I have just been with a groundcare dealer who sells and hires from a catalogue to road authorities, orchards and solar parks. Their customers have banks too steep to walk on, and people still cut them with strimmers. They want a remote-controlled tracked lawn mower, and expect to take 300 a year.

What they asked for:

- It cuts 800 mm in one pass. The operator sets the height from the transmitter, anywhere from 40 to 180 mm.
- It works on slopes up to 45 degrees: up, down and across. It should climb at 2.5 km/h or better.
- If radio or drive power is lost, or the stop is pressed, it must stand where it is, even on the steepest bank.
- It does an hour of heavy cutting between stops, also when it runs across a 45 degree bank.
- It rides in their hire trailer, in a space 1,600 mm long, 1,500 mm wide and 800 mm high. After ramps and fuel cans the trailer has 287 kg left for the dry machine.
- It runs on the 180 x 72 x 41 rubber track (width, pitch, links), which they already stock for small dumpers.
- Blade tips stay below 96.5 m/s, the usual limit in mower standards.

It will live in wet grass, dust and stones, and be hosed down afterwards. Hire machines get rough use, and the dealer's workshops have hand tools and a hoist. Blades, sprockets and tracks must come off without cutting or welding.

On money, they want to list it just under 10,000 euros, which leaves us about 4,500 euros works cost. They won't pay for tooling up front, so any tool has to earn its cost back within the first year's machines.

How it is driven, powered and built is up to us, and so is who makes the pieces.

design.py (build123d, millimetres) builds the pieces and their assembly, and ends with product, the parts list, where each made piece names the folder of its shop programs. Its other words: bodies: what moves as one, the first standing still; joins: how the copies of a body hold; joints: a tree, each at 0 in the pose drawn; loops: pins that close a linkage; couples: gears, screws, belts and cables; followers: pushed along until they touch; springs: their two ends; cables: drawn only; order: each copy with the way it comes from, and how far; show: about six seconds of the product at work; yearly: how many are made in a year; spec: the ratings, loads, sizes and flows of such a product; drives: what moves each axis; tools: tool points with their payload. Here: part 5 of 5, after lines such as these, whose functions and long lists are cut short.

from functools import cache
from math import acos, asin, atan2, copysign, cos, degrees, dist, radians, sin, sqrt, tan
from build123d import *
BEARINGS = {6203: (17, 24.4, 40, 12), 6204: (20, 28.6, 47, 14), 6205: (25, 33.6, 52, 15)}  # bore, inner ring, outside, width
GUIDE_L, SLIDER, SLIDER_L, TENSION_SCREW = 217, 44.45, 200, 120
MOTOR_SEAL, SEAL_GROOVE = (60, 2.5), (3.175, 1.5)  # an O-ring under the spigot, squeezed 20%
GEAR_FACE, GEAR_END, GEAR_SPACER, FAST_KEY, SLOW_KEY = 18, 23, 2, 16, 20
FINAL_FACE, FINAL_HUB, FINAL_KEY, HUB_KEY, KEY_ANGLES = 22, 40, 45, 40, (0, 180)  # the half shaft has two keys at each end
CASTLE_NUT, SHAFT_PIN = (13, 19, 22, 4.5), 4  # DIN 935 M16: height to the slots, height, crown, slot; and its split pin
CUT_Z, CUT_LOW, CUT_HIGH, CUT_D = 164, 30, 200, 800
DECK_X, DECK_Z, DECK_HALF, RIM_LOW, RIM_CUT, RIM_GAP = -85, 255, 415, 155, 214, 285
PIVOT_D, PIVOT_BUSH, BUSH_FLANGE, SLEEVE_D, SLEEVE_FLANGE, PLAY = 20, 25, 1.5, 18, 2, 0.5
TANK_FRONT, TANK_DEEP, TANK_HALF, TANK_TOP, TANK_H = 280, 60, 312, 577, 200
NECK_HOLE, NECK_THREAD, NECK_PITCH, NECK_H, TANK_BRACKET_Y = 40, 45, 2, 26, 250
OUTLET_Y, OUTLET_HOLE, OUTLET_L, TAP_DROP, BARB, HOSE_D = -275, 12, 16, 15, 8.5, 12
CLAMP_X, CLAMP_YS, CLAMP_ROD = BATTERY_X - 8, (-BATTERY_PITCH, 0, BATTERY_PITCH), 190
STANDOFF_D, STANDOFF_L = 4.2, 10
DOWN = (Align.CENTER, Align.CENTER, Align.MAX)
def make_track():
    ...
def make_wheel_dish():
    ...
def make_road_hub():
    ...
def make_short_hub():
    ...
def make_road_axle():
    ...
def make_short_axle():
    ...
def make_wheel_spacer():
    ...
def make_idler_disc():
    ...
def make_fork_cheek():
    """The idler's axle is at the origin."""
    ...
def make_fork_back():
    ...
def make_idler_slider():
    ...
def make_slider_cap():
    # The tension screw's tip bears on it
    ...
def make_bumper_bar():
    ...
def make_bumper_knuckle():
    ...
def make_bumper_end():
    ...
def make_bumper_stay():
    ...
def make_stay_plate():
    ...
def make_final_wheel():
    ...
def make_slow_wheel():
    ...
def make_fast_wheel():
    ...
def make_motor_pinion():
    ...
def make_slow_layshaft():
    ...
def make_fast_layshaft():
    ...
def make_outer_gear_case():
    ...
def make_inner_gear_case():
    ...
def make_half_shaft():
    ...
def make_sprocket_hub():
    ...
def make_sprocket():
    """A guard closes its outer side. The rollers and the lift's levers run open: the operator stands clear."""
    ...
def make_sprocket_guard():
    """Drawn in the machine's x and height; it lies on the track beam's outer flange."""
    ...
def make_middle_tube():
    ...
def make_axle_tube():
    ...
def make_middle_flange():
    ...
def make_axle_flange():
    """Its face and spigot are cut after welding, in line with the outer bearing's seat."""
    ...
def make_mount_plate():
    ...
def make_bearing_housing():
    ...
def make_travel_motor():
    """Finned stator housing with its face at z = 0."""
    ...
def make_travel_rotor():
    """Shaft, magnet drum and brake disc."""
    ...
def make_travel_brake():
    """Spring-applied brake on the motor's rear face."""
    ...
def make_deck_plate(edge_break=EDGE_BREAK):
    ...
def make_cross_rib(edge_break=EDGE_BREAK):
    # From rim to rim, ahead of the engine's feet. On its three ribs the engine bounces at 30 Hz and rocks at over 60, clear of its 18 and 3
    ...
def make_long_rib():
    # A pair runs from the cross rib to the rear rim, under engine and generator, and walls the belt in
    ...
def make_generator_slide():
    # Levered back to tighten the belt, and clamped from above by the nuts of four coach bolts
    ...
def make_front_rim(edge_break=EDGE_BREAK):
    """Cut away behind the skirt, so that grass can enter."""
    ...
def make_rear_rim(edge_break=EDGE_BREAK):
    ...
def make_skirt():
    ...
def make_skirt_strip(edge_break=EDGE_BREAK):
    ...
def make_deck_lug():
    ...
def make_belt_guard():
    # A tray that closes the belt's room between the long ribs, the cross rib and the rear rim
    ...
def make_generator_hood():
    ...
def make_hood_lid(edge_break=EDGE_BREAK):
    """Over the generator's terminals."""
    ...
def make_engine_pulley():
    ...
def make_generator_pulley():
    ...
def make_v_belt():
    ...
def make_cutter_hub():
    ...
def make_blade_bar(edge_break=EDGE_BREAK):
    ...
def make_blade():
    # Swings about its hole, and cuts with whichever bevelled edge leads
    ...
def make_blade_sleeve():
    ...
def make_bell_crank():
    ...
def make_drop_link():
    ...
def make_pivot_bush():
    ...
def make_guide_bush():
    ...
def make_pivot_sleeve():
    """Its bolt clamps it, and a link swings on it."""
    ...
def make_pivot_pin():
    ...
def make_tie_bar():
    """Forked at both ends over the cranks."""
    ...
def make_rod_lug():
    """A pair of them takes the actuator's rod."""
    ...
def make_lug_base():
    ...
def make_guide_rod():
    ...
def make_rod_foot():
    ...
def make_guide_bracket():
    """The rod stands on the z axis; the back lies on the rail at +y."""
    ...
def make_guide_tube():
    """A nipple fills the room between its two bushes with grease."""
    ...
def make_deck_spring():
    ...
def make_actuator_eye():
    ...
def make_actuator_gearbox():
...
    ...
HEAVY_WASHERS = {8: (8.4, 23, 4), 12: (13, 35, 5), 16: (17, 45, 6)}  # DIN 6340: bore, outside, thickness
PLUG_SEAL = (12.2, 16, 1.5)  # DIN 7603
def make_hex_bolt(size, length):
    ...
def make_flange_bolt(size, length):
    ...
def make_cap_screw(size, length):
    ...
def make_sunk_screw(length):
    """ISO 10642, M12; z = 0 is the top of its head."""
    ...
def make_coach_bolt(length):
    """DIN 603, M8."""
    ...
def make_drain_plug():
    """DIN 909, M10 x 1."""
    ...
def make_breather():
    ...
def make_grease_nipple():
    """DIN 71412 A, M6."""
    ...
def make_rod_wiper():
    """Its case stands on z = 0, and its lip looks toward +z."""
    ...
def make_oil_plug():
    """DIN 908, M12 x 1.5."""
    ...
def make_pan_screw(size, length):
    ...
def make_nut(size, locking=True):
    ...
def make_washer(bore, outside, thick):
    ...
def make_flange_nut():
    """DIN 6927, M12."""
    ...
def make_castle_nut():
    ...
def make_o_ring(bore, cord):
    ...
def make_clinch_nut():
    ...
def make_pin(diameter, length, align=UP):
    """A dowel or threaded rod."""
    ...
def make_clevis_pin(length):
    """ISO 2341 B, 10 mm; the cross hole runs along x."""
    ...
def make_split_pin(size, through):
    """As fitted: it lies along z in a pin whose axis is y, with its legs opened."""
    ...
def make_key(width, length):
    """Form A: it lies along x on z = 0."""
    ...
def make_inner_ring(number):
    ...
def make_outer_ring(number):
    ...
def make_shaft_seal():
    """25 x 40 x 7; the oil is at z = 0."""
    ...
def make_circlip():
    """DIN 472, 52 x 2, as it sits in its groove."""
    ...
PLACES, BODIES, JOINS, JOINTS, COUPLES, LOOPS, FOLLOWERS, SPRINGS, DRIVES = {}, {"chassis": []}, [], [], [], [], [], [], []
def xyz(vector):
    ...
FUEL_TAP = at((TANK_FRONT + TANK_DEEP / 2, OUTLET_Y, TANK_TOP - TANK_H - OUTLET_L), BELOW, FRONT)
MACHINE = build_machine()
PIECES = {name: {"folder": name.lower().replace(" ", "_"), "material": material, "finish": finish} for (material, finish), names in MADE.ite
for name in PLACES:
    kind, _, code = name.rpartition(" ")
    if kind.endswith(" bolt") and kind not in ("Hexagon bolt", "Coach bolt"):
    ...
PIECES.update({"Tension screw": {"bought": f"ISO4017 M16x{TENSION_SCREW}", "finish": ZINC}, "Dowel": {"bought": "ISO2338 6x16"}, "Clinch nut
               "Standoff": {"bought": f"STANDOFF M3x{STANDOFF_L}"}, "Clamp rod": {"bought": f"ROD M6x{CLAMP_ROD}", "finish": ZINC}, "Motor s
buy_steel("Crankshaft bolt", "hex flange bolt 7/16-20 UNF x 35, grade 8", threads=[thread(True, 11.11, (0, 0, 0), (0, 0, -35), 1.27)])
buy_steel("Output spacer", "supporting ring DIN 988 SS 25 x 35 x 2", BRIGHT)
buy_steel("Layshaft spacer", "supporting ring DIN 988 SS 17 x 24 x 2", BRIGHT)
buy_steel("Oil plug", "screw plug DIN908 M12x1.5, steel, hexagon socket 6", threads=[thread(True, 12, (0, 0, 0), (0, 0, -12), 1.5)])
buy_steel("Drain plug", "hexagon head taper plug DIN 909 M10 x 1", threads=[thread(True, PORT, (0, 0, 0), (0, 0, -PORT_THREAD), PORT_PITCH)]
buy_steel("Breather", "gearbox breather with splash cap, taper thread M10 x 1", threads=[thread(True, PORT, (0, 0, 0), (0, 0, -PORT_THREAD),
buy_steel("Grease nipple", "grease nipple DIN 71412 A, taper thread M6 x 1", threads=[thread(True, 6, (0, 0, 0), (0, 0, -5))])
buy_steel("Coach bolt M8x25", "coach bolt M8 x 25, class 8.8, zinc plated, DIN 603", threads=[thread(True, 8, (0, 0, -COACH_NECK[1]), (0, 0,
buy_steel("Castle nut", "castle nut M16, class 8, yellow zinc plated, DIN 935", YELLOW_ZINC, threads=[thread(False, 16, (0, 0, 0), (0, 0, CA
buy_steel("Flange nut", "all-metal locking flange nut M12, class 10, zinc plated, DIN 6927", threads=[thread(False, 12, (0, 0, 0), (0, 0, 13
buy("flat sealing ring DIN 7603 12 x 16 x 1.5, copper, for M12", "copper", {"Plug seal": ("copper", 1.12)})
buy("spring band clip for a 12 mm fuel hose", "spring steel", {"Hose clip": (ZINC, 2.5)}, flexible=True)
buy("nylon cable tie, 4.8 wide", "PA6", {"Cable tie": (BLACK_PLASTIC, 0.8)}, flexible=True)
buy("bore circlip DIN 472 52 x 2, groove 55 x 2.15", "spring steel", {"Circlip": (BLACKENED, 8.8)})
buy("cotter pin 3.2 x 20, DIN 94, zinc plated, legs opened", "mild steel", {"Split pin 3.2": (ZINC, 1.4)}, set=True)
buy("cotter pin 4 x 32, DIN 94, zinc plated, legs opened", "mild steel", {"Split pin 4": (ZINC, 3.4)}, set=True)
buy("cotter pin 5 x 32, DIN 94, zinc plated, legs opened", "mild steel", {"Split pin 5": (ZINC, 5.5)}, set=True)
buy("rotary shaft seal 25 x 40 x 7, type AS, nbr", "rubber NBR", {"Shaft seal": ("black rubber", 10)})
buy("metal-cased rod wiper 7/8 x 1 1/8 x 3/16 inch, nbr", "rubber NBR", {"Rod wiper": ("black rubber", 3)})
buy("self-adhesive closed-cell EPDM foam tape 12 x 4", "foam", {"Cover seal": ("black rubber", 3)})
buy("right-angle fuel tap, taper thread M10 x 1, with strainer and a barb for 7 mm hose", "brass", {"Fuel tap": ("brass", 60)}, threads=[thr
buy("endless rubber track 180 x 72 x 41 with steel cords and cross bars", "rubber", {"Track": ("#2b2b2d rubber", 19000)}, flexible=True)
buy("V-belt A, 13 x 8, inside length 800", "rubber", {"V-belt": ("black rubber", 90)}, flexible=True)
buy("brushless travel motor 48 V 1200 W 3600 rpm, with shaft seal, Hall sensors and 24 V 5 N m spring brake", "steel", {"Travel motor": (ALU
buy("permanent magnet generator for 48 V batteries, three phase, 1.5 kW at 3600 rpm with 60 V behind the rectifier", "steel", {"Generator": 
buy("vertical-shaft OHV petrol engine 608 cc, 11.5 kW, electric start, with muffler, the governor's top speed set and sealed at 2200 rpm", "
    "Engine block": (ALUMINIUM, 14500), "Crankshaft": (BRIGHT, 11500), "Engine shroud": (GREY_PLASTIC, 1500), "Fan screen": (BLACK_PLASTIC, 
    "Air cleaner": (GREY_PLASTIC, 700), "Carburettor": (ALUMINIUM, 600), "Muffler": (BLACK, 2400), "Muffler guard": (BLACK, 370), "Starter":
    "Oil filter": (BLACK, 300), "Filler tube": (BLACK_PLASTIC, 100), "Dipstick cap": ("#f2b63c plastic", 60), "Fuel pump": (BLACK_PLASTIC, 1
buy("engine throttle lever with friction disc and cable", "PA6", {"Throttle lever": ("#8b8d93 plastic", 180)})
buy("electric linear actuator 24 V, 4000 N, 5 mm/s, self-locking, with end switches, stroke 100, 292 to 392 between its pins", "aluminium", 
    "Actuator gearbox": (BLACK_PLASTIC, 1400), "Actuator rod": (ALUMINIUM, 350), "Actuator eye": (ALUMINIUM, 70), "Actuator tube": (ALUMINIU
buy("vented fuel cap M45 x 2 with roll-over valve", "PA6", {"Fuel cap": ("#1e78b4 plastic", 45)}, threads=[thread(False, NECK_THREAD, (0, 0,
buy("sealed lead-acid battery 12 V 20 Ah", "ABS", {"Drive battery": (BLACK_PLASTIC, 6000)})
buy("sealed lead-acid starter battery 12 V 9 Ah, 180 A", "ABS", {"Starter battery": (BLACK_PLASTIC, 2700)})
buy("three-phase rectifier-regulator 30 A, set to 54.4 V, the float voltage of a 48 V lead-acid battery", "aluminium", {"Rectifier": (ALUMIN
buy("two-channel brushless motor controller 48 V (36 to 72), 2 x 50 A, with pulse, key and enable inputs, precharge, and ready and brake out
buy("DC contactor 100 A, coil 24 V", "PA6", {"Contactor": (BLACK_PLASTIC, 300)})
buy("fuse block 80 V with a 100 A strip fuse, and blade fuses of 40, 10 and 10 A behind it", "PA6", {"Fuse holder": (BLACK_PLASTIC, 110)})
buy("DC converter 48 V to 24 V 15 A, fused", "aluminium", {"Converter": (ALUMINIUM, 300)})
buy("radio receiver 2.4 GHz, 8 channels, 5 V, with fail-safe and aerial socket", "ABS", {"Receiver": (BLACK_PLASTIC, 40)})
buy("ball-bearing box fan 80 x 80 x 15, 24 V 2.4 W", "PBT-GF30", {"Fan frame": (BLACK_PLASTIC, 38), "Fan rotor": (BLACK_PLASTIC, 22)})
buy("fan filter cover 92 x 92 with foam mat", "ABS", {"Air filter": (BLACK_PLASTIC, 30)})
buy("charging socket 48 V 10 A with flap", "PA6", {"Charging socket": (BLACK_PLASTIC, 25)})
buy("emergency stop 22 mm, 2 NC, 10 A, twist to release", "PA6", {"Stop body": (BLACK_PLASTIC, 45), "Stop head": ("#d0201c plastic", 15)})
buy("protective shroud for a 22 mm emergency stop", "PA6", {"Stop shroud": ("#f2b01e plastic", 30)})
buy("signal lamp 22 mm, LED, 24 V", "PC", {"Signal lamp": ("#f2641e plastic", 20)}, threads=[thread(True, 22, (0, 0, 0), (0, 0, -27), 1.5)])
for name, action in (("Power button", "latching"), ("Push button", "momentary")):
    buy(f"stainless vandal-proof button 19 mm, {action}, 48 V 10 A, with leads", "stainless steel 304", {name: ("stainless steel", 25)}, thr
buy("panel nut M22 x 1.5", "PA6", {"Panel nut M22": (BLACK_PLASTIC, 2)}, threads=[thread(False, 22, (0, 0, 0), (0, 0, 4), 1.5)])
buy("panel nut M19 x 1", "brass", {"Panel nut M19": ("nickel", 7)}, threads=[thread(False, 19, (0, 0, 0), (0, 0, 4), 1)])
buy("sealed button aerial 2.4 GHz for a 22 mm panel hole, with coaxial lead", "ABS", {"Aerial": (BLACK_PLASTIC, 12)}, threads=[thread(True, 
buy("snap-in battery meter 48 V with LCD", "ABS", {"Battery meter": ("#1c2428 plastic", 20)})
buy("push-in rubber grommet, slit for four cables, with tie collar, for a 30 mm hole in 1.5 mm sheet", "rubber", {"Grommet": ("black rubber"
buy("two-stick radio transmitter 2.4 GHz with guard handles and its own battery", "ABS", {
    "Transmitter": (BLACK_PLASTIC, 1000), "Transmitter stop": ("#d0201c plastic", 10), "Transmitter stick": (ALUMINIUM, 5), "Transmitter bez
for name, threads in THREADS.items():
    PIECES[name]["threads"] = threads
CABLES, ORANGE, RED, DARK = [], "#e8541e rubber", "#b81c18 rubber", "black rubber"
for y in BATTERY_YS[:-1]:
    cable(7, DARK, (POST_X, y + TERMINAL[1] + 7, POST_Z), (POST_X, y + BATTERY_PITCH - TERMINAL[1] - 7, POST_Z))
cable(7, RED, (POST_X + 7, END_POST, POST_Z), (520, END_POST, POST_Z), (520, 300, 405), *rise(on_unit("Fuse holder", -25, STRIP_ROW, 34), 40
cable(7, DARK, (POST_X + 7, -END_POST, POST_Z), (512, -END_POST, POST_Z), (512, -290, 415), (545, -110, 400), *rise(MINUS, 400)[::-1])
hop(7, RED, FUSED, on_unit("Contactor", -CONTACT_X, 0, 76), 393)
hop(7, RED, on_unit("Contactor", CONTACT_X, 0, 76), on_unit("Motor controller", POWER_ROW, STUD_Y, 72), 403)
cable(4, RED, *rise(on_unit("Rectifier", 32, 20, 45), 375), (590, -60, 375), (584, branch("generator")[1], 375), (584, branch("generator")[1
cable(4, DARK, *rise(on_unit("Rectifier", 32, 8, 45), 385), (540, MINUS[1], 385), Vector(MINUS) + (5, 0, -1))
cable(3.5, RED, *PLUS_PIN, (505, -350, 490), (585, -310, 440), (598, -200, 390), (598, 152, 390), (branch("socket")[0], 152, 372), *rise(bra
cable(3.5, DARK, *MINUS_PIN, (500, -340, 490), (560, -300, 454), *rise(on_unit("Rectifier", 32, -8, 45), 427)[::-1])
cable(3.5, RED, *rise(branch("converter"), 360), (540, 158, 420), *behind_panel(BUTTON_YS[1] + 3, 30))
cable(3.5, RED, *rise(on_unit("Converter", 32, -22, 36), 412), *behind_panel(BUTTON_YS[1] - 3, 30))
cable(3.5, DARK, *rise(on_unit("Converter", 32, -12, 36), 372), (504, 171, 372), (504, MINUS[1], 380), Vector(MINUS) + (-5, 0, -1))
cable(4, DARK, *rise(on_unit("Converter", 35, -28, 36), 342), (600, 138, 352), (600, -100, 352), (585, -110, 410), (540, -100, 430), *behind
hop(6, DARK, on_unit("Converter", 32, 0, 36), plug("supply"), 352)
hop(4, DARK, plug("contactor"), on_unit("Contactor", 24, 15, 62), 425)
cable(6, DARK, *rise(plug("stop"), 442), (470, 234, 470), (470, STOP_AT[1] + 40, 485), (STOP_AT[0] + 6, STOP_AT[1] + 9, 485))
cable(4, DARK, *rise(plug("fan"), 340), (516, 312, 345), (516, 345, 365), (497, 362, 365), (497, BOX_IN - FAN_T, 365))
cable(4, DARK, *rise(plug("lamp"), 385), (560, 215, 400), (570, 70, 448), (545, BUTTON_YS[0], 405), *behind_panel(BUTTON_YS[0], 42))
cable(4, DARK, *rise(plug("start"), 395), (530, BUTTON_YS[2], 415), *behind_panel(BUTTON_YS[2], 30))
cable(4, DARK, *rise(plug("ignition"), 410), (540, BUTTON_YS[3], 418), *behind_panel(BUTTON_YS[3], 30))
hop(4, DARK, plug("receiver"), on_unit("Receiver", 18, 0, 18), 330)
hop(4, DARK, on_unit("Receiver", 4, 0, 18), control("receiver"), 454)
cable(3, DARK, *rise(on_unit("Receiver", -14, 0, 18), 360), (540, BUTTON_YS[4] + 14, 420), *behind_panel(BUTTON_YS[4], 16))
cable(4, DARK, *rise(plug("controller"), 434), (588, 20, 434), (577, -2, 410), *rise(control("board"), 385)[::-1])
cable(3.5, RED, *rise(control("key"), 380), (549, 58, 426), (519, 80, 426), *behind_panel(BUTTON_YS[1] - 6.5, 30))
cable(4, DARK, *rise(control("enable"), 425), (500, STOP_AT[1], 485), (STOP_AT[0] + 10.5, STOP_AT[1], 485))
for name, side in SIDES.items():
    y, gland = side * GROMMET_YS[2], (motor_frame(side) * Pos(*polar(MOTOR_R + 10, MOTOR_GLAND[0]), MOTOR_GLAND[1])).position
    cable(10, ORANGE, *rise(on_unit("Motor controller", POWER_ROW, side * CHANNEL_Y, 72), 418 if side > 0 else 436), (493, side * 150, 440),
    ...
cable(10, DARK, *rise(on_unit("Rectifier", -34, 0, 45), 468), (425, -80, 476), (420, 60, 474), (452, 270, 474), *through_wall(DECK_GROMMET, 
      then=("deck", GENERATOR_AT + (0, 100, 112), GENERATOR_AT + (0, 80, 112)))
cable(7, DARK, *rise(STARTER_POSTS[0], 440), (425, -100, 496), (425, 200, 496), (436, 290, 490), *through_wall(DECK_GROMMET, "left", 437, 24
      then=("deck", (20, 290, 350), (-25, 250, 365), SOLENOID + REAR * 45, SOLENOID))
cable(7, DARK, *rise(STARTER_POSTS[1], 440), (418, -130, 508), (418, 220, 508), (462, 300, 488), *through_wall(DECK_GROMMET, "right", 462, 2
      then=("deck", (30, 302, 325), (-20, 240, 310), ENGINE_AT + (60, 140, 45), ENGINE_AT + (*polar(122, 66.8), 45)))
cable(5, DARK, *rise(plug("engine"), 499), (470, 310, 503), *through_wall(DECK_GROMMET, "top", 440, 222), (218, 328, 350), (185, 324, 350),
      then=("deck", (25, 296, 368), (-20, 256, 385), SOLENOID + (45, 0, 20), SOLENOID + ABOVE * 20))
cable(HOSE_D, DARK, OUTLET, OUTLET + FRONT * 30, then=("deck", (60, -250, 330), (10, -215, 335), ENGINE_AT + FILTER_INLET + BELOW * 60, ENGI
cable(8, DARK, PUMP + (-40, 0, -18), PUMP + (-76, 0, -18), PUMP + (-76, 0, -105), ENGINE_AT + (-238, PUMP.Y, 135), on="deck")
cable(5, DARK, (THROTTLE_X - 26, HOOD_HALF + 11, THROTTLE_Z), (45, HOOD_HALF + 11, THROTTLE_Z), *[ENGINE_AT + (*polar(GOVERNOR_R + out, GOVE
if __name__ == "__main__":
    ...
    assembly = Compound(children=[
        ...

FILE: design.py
        *[place * make_road_hub() for place in PLACES["Road hub"]],  # Road hub
        *[place * make_wheel_dish() for place in PLACES["Wheel dish"]],  # Wheel dish
        *[place * make_road_axle() for place in PLACES["Road axle"]],  # Road axle
        *[place * make_inner_ring(6204) for place in PLACES["Inner ring 6204"]],  # Inner ring 6204
        *[place * make_outer_ring(6204) for place in PLACES["Outer ring 6204"]],  # Outer ring 6204
        *[place * make_wheel_spacer() for place in PLACES["Wheel spacer"]],  # Wheel spacer
        *[place * make_flange_bolt(12, 20) for place in PLACES["Axle bolt M12x20"]],  # Axle bolt M12x20
        *[place * make_fork_back() for place in PLACES["Fork back"]],  # Fork back
        *[place * make_fork_cheek() for place in PLACES["Fork cheek"]],  # Fork cheek
        *[place * make_idler_slider() for place in PLACES["Idler slider"]],  # Idler slider
        *[place * make_slider_cap() for place in PLACES["Slider cap"]],  # Slider cap
        *[place * make_short_hub() for place in PLACES["Short hub"]],  # Short hub
        *[place * make_idler_disc() for place in PLACES["Idler disc"]],  # Idler disc
        *[place * make_short_axle() for place in PLACES["Short axle"]],  # Short axle
        *[place * make_washer(13, 37, 3) for place in PLACES["Large washer M12"]],  # Large washer M12
        *[place * make_flange_bolt(12, 25) for place in PLACES["Axle bolt M12x25"]],  # Axle bolt M12x25
        *[place * make_hex_bolt(16, TENSION_SCREW) for place in PLACES["Tension screw"]],  # Tension screw
        *[place * make_nut(16, locking=False) for place in PLACES["Nut M16"]],  # Nut M16
        *[place * make_middle_tube() for place in PLACES["Middle tube"]],  # Middle tube
        *[place * make_middle_flange() for place in PLACES["Middle flange"]],  # Middle flange
        *[place * make_outer_gear_case() for place in PLACES["Outer gear case"]],  # Outer gear case
        *[place * make_pin(6, 16) for place in PLACES["Dowel"]],  # Dowel
        *[place * make_shaft_seal() for place in PLACES["Shaft seal"]],  # Shaft seal
        *[place * make_travel_motor() for place in PLACES["Travel motor"]],  # Travel motor
        *[place * make_travel_rotor() for place in PLACES["Travel rotor"]],  # Travel rotor
        *[place * make_travel_brake() for place in PLACES["Travel brake"]],  # Travel brake
        *[place * make_key(4, 20) for place in PLACES["Key 4x20"]],  # Key 4x20
        *[place * make_motor_pinion() for place in PLACES["Motor pinion"]],  # Motor pinion
        *[place * make_washer(5.3, 15, 1) for place in PLACES["Large washer M5"]],  # Large washer M5
        *[place * make_cap_screw(5, 12) for place in PLACES["Cap screw M5x12"]],  # Cap screw M5x12
        *[place * make_inner_ring(6205) for place in PLACES["Inner ring 6205"]],  # Inner ring 6205
        *[place * make_outer_ring(6205) for place in PLACES["Outer ring 6205"]],  # Outer ring 6205
        *[place * make_inner_ring(6203) for place in PLACES["Inner ring 6203"]],  # Inner ring 6203
        *[place * make_outer_ring(6203) for place in PLACES["Outer ring 6203"]],  # Outer ring 6203
        *[place * make_half_shaft() for place in PLACES["Half shaft"]],  # Half shaft
        *[place * make_washer(25.1, 35, GEAR_SPACER) for place in PLACES["Output spacer"]],  # Output spacer
        *[place * make_key(8, FINAL_KEY) for place in PLACES["Key 8x45"]],  # Key 8x45
        *[place * make_final_wheel() for place in PLACES["Final wheel"]],  # Final wheel
        *[place * make_fast_layshaft() for place in PLACES["Fast layshaft"]],  # Fast layshaft
        *[place * make_key(6, 16) for place in PLACES["Key 6x16"]],  # Key 6x16
        *[place * make_fast_wheel() for place in PLACES["Fast wheel"]],  # Fast wheel
        *[place * make_washer(17.1, 24, GEAR_SPACER) for place in PLACES["Layshaft spacer"]],  # Layshaft spacer
        *[place * make_slow_layshaft() for place in PLACES["Slow layshaft"]],  # Slow layshaft
        *[place * make_slow_wheel() for place in PLACES["Slow wheel"]],  # Slow wheel
        *[place * make_inner_gear_case() for place in PLACES["Inner gear case"]],  # Inner gear case
        *[place * make_cap_screw(6, 30) for place in PLACES["Cap screw M6x30"]],  # Cap screw M6x30
        *[place * make_o_ring(*MOTOR_SEAL) for place in PLACES["Motor seal"]],  # Motor seal
        *[place * make_cap_screw(6, 80) for place in PLACES["Cap screw M6x80"]],  # Cap screw M6x80
        *[place * make_washer(*PLUG_SEAL) for place in PLACES["Plug seal"]],  # Plug seal
        *[place * make_oil_plug() for place in PLACES["Oil plug"]],  # Oil plug
        *[place * make_breather() for place in PLACES["Breather"]],  # Breather
        *[place * make_drain_plug() for place in PLACES["Drain plug"]],  # Drain plug
        *[place * make_axle_tube() for place in PLACES["Axle tube"]],  # Axle tube
        *[place * make_axle_flange() for place in PLACES["Axle flange"]],  # Axle flange
        *[place * make_mount_plate() for place in PLACES["Mount plate"]],  # Mount plate
        *[place * make_bearing_housing() for place in PLACES["Bearing housing"]],  # Bearing housing
        *[place * make_flange_bolt(8, 25) for place in PLACES["Flange bolt M8x25"]],  # Flange bolt M8x25
        *[place * make_circlip() for place in PLACES["Circlip"]],  # Circlip
        *[place * make_key(8, HUB_KEY) for place in PLACES["Key 8x40"]],  # Key 8x40
        *[place * make_sprocket_hub() for place in PLACES["Sprocket hub"]],  # Sprocket hub
        *[place * make_washer(*HEAVY_WASHERS[16]) for place in PLACES["Heavy washer M16"]],  # Heavy washer M16
        *[place * make_castle_nut() for place in PLACES["Castle nut"]],  # Castle nut
        *[place * make_split_pin(SHAFT_PIN, CASTLE_NUT[2]) for place in PLACES["Split pin 4"]],  # Split pin 4
        *[place * make_sprocket() for place in PLACES["Sprocket"]],  # Sprocket
        *[place * make_hex_bolt(12, 25) for place in PLACES["Hexagon bolt M12x25"]],  # Hexagon bolt M12x25
        *[place * make_flange_bolt(10, 30) for place in PLACES["Flange bolt M10x30"]],  # Flange bolt M10x30
        *[place * make_nut(10) for place in PLACES["Lock nut M10"]],  # Lock nut M10
        *[place * make_sprocket_guard() for place in PLACES["Sprocket guard"]],  # Sprocket guard
        *[place * make_flange_bolt(6, 10) for place in PLACES["Flange bolt M6x10"]],  # Flange bolt M6x10
        *[place * make_bumper_bar() for place in PLACES["Bumper bar"]],  # Bumper bar
        *[place * make_bumper_knuckle() for place in PLACES["Bumper knuckle"]],  # Bumper knuckle
        *[place * make_bumper_end() for place in PLACES["Bumper end"]],  # Bumper end
        *[place * make_bumper_stay() for place in PLACES["Bumper stay"]],  # Bumper stay
        *[place * make_stay_plate() for place in PLACES["Stay plate"]],  # Stay plate
        *[place * make_flange_bolt(10, 70) for place in PLACES["Flange bolt M10x70"]],  # Flange bolt M10x70
        *[place * make_nut(10) for place in PLACES["Black lock nut M10"]],  # Black lock nut M10
        *[place * make_guide_bracket() for place in PLACES["Guide bracket"]],  # Guide bracket
        *[place * make_guide_tube() for place in PLACES["Guide tube"]],  # Guide tube
        *[place * make_guide_bush() for place in PLACES["Guide bush"]],  # Guide bush
        *[place * make_rod_wiper() for place in PLACES["Rod wiper"]],  # Rod wiper
        *[place * make_grease_nipple() for place in PLACES["Grease nipple"]],  # Grease nipple
        *[place * make_flange_bolt(8, 65) for place in PLACES["Black bolt M8x65"]],  # Black bolt M8x65
        *[place * make_nut(8) for place in PLACES["Lock nut M8"]],  # Lock nut M8
        *[place * make_deck_plate() for place in PLACES["Deck plate"]],  # Deck plate
        *[place * make_front_rim() for place in PLACES["Front rim"]],  # Front rim
        *[place * make_rear_rim() for place in PLACES["Rear rim"]],  # Rear rim
        *[place * make_cross_rib() for place in PLACES["Cross rib"]],  # Cross rib
        *[place * make_long_rib() for place in PLACES["Long rib"]],  # Long rib
        *[place * make_deck_lug() for place in PLACES["Deck lug"]],  # Deck lug
        *[place * make_skirt() for place in PLACES["Skirt"]],  # Skirt
        *[place * make_skirt_strip() for place in PLACES["Skirt strip"]],  # Skirt strip
        *[place * make_flange_bolt(6, 20) for place in PLACES["Skirt bolt M6x20"]],  # Skirt bolt M6x20
        *[place * make_nut(6) for place in PLACES["Lock nut M6"]],  # Lock nut M6
        *[place * make_rod_foot() for place in PLACES["Rod foot"]],  # Rod foot
        *[place * make_flange_bolt(10, 25) for place in PLACES["Black bolt M10x25"]],  # Black bolt M10x25
        *[place * make_guide_rod() for place in PLACES["Guide rod"]],  # Guide rod
        *[place * make_flange_bolt(12, 25) for place in PLACES["Flange bolt M12x25"]],  # Flange bolt M12x25
        *[place * make_generator() for place in PLACES["Generator"]],  # Generator
        *[place * make_generator_rotor() for place in PLACES["Generator rotor"]],  # Generator rotor
        *[place * make_washer(25.05, *BEARINGS[6205][2:]) for place in PLACES["Generator bearing"]],  # Generator bearing
        *[place * make_generator_slide() for place in PLACES["Generator slide"]],  # Generator slide
        *[place * make_flange_bolt(8, 20) for place in PLACES["Flange bolt M8x20"]],  # Flange bolt M8x20
        *[place * make_key(6, 20) for place in PLACES["Key 6x20"]],  # Key 6x20
        *[place * make_generator_pulley() for place in PLACES["Generator pulley"]],  # Generator pulley
        *[place * make_washer(*HEAVY_WASHERS[8]) for place in PLACES["Heavy washer M8"]],  # Heavy washer M8
        *[place * make_coach_bolt(25) for place in PLACES["Coach bolt M8x25"]],  # Coach bolt M8x25
        *[place * make_washer(8.4, 16, 1.6) for place in PLACES["Washer M8"]],  # Washer M8
        *[place * make_engine_block() for place in PLACES["Engine block"]],  # Engine block
        *[place * make_engine_shroud() for place in PLACES["Engine shroud"]],  # Engine shroud
        *[place * make_fan_screen() for place in PLACES["Fan screen"]],  # Fan screen
        *[place * make_rocker_cover() for place in PLACES["Rocker cover"]],  # Rocker cover
        *[place * make_carburettor() for place in PLACES["Carburettor"]],  # Carburettor
        *[place * make_muffler() for place in PLACES["Muffler"]],  # Muffler
        *[place * make_muffler_guard() for place in PLACES["Muffler guard"]],  # Muffler guard
        *[place * make_starter() for place in PLACES["Starter"]],  # Starter
        *[place * make_oil_filter() for place in PLACES["Oil filter"]],  # Oil filter
        *[place * make_filler_tube() for place in PLACES["Filler tube"]],  # Filler tube
        *[place * make_fuel_pump() for place in PLACES["Fuel pump"]],  # Fuel pump
        *[place * make_fuel_filter() for place in PLACES["Fuel filter"]],  # Fuel filter
        *[place * make_air_cleaner() for place in PLACES["Air cleaner"]],  # Air cleaner
        *[place * make_dipstick_cap() for place in PLACES["Dipstick cap"]],  # Dipstick cap
        *[place * make_crankshaft() for place in PLACES["Crankshaft"]],  # Crankshaft
        *[place * make_flange_bolt(10, 25) for place in PLACES["Flange bolt M10x25"]],  # Flange bolt M10x25
        *[place * make_hose_clip() for place in PLACES["Hose clip"]],  # Hose clip
        *[place * make_key(6.35, 60) for place in PLACES["Key 6.35x60"]],  # Key 6.35x60
        *[place * make_engine_pulley() for place in PLACES["Engine pulley"]],  # Engine pulley
        *[place * make_v_belt() for place in PLACES["V-belt"]],  # V-belt
        *[place * make_belt_guard() for place in PLACES["Belt guard"]],  # Belt guard
        *[place * make_flange_bolt(6, 12) for place in PLACES["Flange bolt M6x12"]],  # Flange bolt M6x12
        *[place * make_flange_bolt(6, 16) for place in PLACES["Flange bolt M6x16"]],  # Flange bolt M6x16
        *[place * make_cutter_hub() for place in PLACES["Cutter hub"]],  # Cutter hub
        *[place * make_blade_bar() for place in PLACES["Blade bar"]],  # Blade bar
        *[place * make_flange_bolt(10, 20) for place in PLACES["Flange bolt M10x20"]],  # Flange bolt M10x20
        *[place * make_blade() for place in PLACES["Blade"]],  # Blade
        *[place * make_blade_sleeve() for place in PLACES["Blade sleeve"]],  # Blade sleeve
        *[place * make_sunk_screw(35) for place in PLACES["Countersunk screw M12x35"]],  # Countersunk screw M12x35
        *[place * make_flange_bolt(12, 35) for place in PLACES["Pivot bolt M12x35"]],  # Pivot bolt M12x35
        *[place * make_flange_nut() for place in PLACES["Flange nut"]],  # Flange nut
        *[place * make_washer(*HEAVY_WASHERS[12]) for place in PLACES["Heavy washer M12"]],  # Heavy washer M12
        *[place * make_flange_bolt(11.11, 35) for place in PLACES["Crankshaft bolt"]],  # Crankshaft bolt
        *[place * make_generator_hood() for place in PLACES["Generator hood"]],  # Generator hood
        *[place * make_hood_lid() for place in PLACES["Hood lid"]],  # Hood lid
        *[place * make_throttle_lever() for place in PLACES["Throttle lever"]],  # Throttle lever
        *[place * make_tank_back() for place in PLACES["Tank back"]],  # Tank back
        *[place * make_tank_front() for place in PLACES["Tank front"]],  # Tank front
        *[place * make_tank_end() for place in PLACES["Tank end"]],  # Tank end
        *[place * make_filler_neck() for place in PLACES["Filler neck"]],  # Filler neck
        *[place * make_fuel_outlet() for place in PLACES["Fuel outlet"]],  # Fuel outlet
        *[place * make_fuel_sump() for place in PLACES["Fuel sump"]],  # Fuel sump
        *[place * make_pickup_pipe() for place in PLACES["Pickup pipe"]],  # Pickup pipe
        *[place * make_tank_baffle() for place in PLACES["Tank baffle"]],  # Tank baffle
        *[place * make_fuel_tap() for place in PLACES["Fuel tap"]],  # Fuel tap
        *[place * make_tank_bracket() for place in PLACES["Tank bracket"]],  # Tank bracket
        *[place * make_fuel_cap() for place in PLACES["Fuel cap"]],  # Fuel cap
        *[place * make_flange_bolt(8, 70) for place in PLACES["Black bolt M8x70"]],  # Black bolt M8x70
        *[place * make_deck_spring() for place in PLACES["Deck spring"]],  # Deck spring
        *[place * make_washer(21, 37, 3) for place in PLACES["Washer M20"]],  # Washer M20
        *[place * make_nut(20) for place in PLACES["Lock nut M20"]],  # Lock nut M20
        *[place * make_bell_crank() for place in PLACES["Bell crank"]],  # Bell crank
        *[place * make_pivot_bush() for place in PLACES["Pivot bush"]],  # Pivot bush
        *[place * make_drop_link() for place in PLACES["Drop link"]],  # Drop link
        *[place * make_pivot_sleeve() for place in PLACES["Pivot sleeve"]],  # Pivot sleeve
        *[place * make_nut(12) for place in PLACES["Lock nut M12"]],  # Lock nut M12
        *[place * make_pivot_pin() for place in PLACES["Pivot pin"]],  # Pivot pin
        *[place * make_washer(10.5, 30, 2.5) for place in PLACES["Large washer M10"]],  # Large washer M10
        *[place * make_flange_bolt(10, 20) for place in PLACES["Pivot bolt M10x20"]],  # Pivot bolt M10x20
        *[place * make_split_pin(5, PIVOT_D) for place in PLACES["Split pin 5"]],  # Split pin 5
        *[place * make_tie_bar() for place in PLACES["Tie bar"]],  # Tie bar
        *[place * make_lug_base() for place in PLACES["Lug base"]],  # Lug base
        *[place * make_rod_lug() for place in PLACES["Rod lug"]],  # Rod lug
        *[place * make_clevis_pin(30) for place in PLACES["Clevis pin 10x30"]],  # Clevis pin 10x30
        *[place * make_washer(10.5, 20, 2) for place in PLACES["Washer M10"]],  # Washer M10
        *[place * make_split_pin(3.2, 10) for place in PLACES["Split pin 3.2"]],  # Split pin 3.2
        *[place * make_actuator_gearbox() for place in PLACES["Actuator gearbox"]],  # Actuator gearbox
        *[place * make_actuator_rod() for place in PLACES["Actuator rod"]],  # Actuator rod
        *[place * make_actuator_eye() for place in PLACES["Actuator eye"]],  # Actuator eye
        *[place * make_actuator_tube() for place in PLACES["Actuator tube"]],  # Actuator tube
        *[place * make_actuator_wiper() for place in PLACES["Actuator wiper"]],  # Actuator wiper
        *[place * make_clevis_pin(35) for place in PLACES["Black clevis pin 10x35"]],  # Black clevis pin 10x35
        *[place * make_clevis_pin(40) for place in PLACES["Black clevis pin 10x40"]],  # Black clevis pin 10x40
        *[place * make_box_tray() for place in PLACES["Box tray"]],  # Box tray
        *[place * make_fan_end() for place in PLACES["Fan end"]],  # Fan end
        *[place * make_filter_end() for place in PLACES["Filter end"]],  # Filter end
        *[place * make_seal_ledge() for place in PLACES["Seal ledge"]],  # Seal ledge
        *[place * make_cover_seal() for place in PLACES["Cover seal"]],  # Cover seal
        *[place * make_long_comb() for place in PLACES["Long comb"]],  # Long comb
        *[place * make_short_comb() for place in PLACES["Short comb"]],  # Short comb
        *[place * make_clinch_nut() for place in PLACES["Clinch nut"]],  # Clinch nut
        *[place * make_washer(3, STANDOFF_D, STANDOFF_L) for place in PLACES["Standoff"]],  # Standoff
        *[place * make_grommet() for place in PLACES["Grommet"]],  # Grommet
        *[place * make_cable_tie() for place in PLACES["Cable tie"]],  # Cable tie
        *[place * make_relay_board() for place in PLACES["Relay board"]],  # Relay board
        *[place * make_pan_screw(3, 6) for place in PLACES["Pan screw M3x6"]],  # Pan screw M3x6
        *[place * make_rectifier() for place in PLACES["Rectifier"]],  # Rectifier
        *[place * make_motor_controller() for place in PLACES["Motor controller"]],  # Motor controller
        *[place * make_contactor() for place in PLACES["Contactor"]],  # Contactor
        *[place * make_fuse_holder() for place in PLACES["Fuse holder"]],  # Fuse holder
        *[place * make_converter() for place in PLACES["Converter"]],  # Converter
        *[place * make_receiver() for place in PLACES["Receiver"]],  # Receiver
        *[place * make_pan_screw(5, 12) for place in PLACES["Pan screw M5x12"]],  # Pan screw M5x12
        *[place * make_nut(5) for place in PLACES["Lock nut M5"]],  # Lock nut M5
        *[place * make_starter_battery() for place in PLACES["Starter battery"]],  # Starter battery
        *[place * make_battery_strap() for place in PLACES["Battery strap"]],  # Battery strap
        *[place * make_fan_frame() for place in PLACES["Fan frame"]],  # Fan frame
        *[place * make_fan_rotor() for place in PLACES["Fan rotor"]],  # Fan rotor
        *[place * make_pan_screw(4, 25) for place in PLACES["Pan screw M4x25"]],  # Pan screw M4x25
        *[place * make_nut(4) for place in PLACES["Lock nut M4"]],  # Lock nut M4
        *[place * make_air_filter() for place in PLACES["Air filter"]],  # Air filter
        *[place * make_charging_socket() for place in PLACES["Charging socket"]],  # Charging socket
        *[place * make_pan_screw(4, 12) for place in PLACES["Pan screw M4x12"]],  # Pan screw M4x12
        *[place * make_drive_battery() for place in PLACES["Drive battery"]],  # Drive battery
        *[place * make_battery_clamp() for place in PLACES["Battery clamp"]],  # Battery clamp
        *[place * make_pin(6, CLAMP_ROD, DOWN) for place in PLACES["Clamp rod"]],  # Clamp rod
        *[place * make_box_cover() for place in PLACES["Box cover"]],  # Box cover
        *[place * make_stop_shroud() for place in PLACES["Stop shroud"]],  # Stop shroud
        *[place * make_stop_body() for place in PLACES["Stop body"]],  # Stop body
        *[place * make_stop_head() for place in PLACES["Stop head"]],  # Stop head
        *[place * make_panel_nut(22) for place in PLACES["Panel nut M22"]],  # Panel nut M22
        *[place * make_signal_lamp() for place in PLACES["Signal lamp"]],  # Signal lamp
        *[place * make_push_button() for place in PLACES["Power button"]],  # Power button
        *[place * make_push_button() for place in PLACES["Push button"]],  # Push button
        *[place * make_panel_nut(19) for place in PLACES["Panel nut M19"]],  # Panel nut M19
        *[place * make_aerial() for place in PLACES["Aerial"]],  # Aerial
        *[place * make_battery_meter() for place in PLACES["Battery meter"]],  # Battery meter
        *[place * make_pan_screw(5, 8) for place in PLACES["Pan screw M5x8"]],  # Pan screw M5x8
        *[place * make_transmitter() for place in PLACES["Transmitter"]],  # Transmitter
        *[place * make_transmitter_stop() for place in PLACES["Transmitter stop"]],  # Transmitter stop
        *[place * make_transmitter_stick() for place in PLACES["Transmitter stick"]],  # Transmitter stick
        *[place * make_transmitter_bezel() for place in PLACES["Transmitter bezel"]],  # Transmitter bezel
        *[place * make_track() for place in PLACES["Track"]],  # Track
    ])

product = {
    "name": "Remote-controlled tracked slope mower",
    "yearly": 300,

    "pieces": PIECES,
    "bodies": BODIES,
    "joins": JOINS,
    "joints": JOINTS,
    "loops": LOOPS,
    "couples": COUPLES,
    "followers": FOLLOWERS,
    "springs": SPRINGS,
    "drives": DRIVES,
    "tools": [{"on": "Blade bar-1", "at": [DECK_X, 0, CUT_Z], "payload_kg": 0}],
    # Rails
    #   48 V, 100 A: four 12 V 20 Ah batteries in series, by 16 mm2 cables through the 100 A fuse.
    #   48 V charging: the generator (three cores, 57 V) through the 30 A rectifier and the 40 A fuse, at the batteries' float voltage of 54.4; the 10 A charging socket through a 10 A fuse.
    #   48 V switched, 2 x 50 A: from the 100 A fuse through the contactor to the motor controller.
    #   48 V key: from the other 10 A fuse through the power button to the meter, the converter and the controller's key input, which runs its logic and precharges its capacitors.
    #   24 V, 15 A: the converter; it supplies the relay board, which has a 10 A fuse and makes 5 V, 0.5 A, for its processor and the receiver.
    #   12 V, 180 A: the starter battery, by two 16 mm2 cables to the starter's solenoid and the crankcase; the engine's own coil charges it through the fuse in its harness.
    # Loads
    #   Travel motors, 29 A rated and 50 A peak: a channel of the controller each, by three 6 mm2 cores in an orange sleeve; their Hall sensors by a screened five-core lead to its Hall sockets.
    #   Contactor's coil: the board's run relay, which pulls in only while the controller's ready output says that it is precharged and has no fault.
    #   Brakes, 1 A each, by two-core leads: the board's brake relay, fed from the run relay and worked by the controller's brake output. It opens them once the motors hold,
    #     and they close with the sticks centred, on any trip, on loss of radio and on the stop. Ready and brake come by one three-core lead.
    #   Lift actuators, 3 A each: the board's two reversing relays, by 2 x 1.5 mm2 leads; their end switches are inside them.
    #   Starter solenoid and ignition earth: the board's start and ignition relays, by the four-core engine lead. The two push buttons ask for them by hand.
    #     The ignition relay earths the ignition when it drops: on the stop, and when the receiver's fail-safe tells the board that the radio is lost.
    #   Receiver: from the aerial by a coaxial lead; pulses to the controller's control socket and to the board. Fan and lamp: the board's 24 V.
    #   Emergency stop: one contact is in series with every relay's coil, so the contactor drops, the brakes close, the lift halts and the ignition is earthed; the other opens the controller's enable input.
    # A lead of several cores is drawn as one cable to one place on its unit
    "cables": CABLES,
    "order": MACHINE.steps,
    "show": [
        {"move": {"deck": -110, "cutter": -1080}, "seconds": 1.5},
        {"move": {"left sprocket": -480, "right sprocket": -480, "cutter": -3240}, "seconds": 2, "steady": True},
        {"move": {"left sprocket": -720, "right sprocket": -240, "cutter": -4320}, "seconds": 1, "steady": True},
        {"move": {"deck": 36, "cutter": -5400}, "seconds": 1.5},
    ],
    "spec": {
        "grams": 287000, "size": [1420, 1320, None], "volts": 48,
        # From the filler neck by the sump and the pick-up pipe to the tap's barb, under the head of a full tank
        "flows": [{"of": "petrol", "bar": 0.02, "in": [TANK_FRONT + TANK_DEEP / 2, 0, TANK_TOP + NECK_H - 3], "out": xyz((FUEL_TAP * Pos(30, 0, TAP_DROP)).position), "bore": 4}],
    },
}
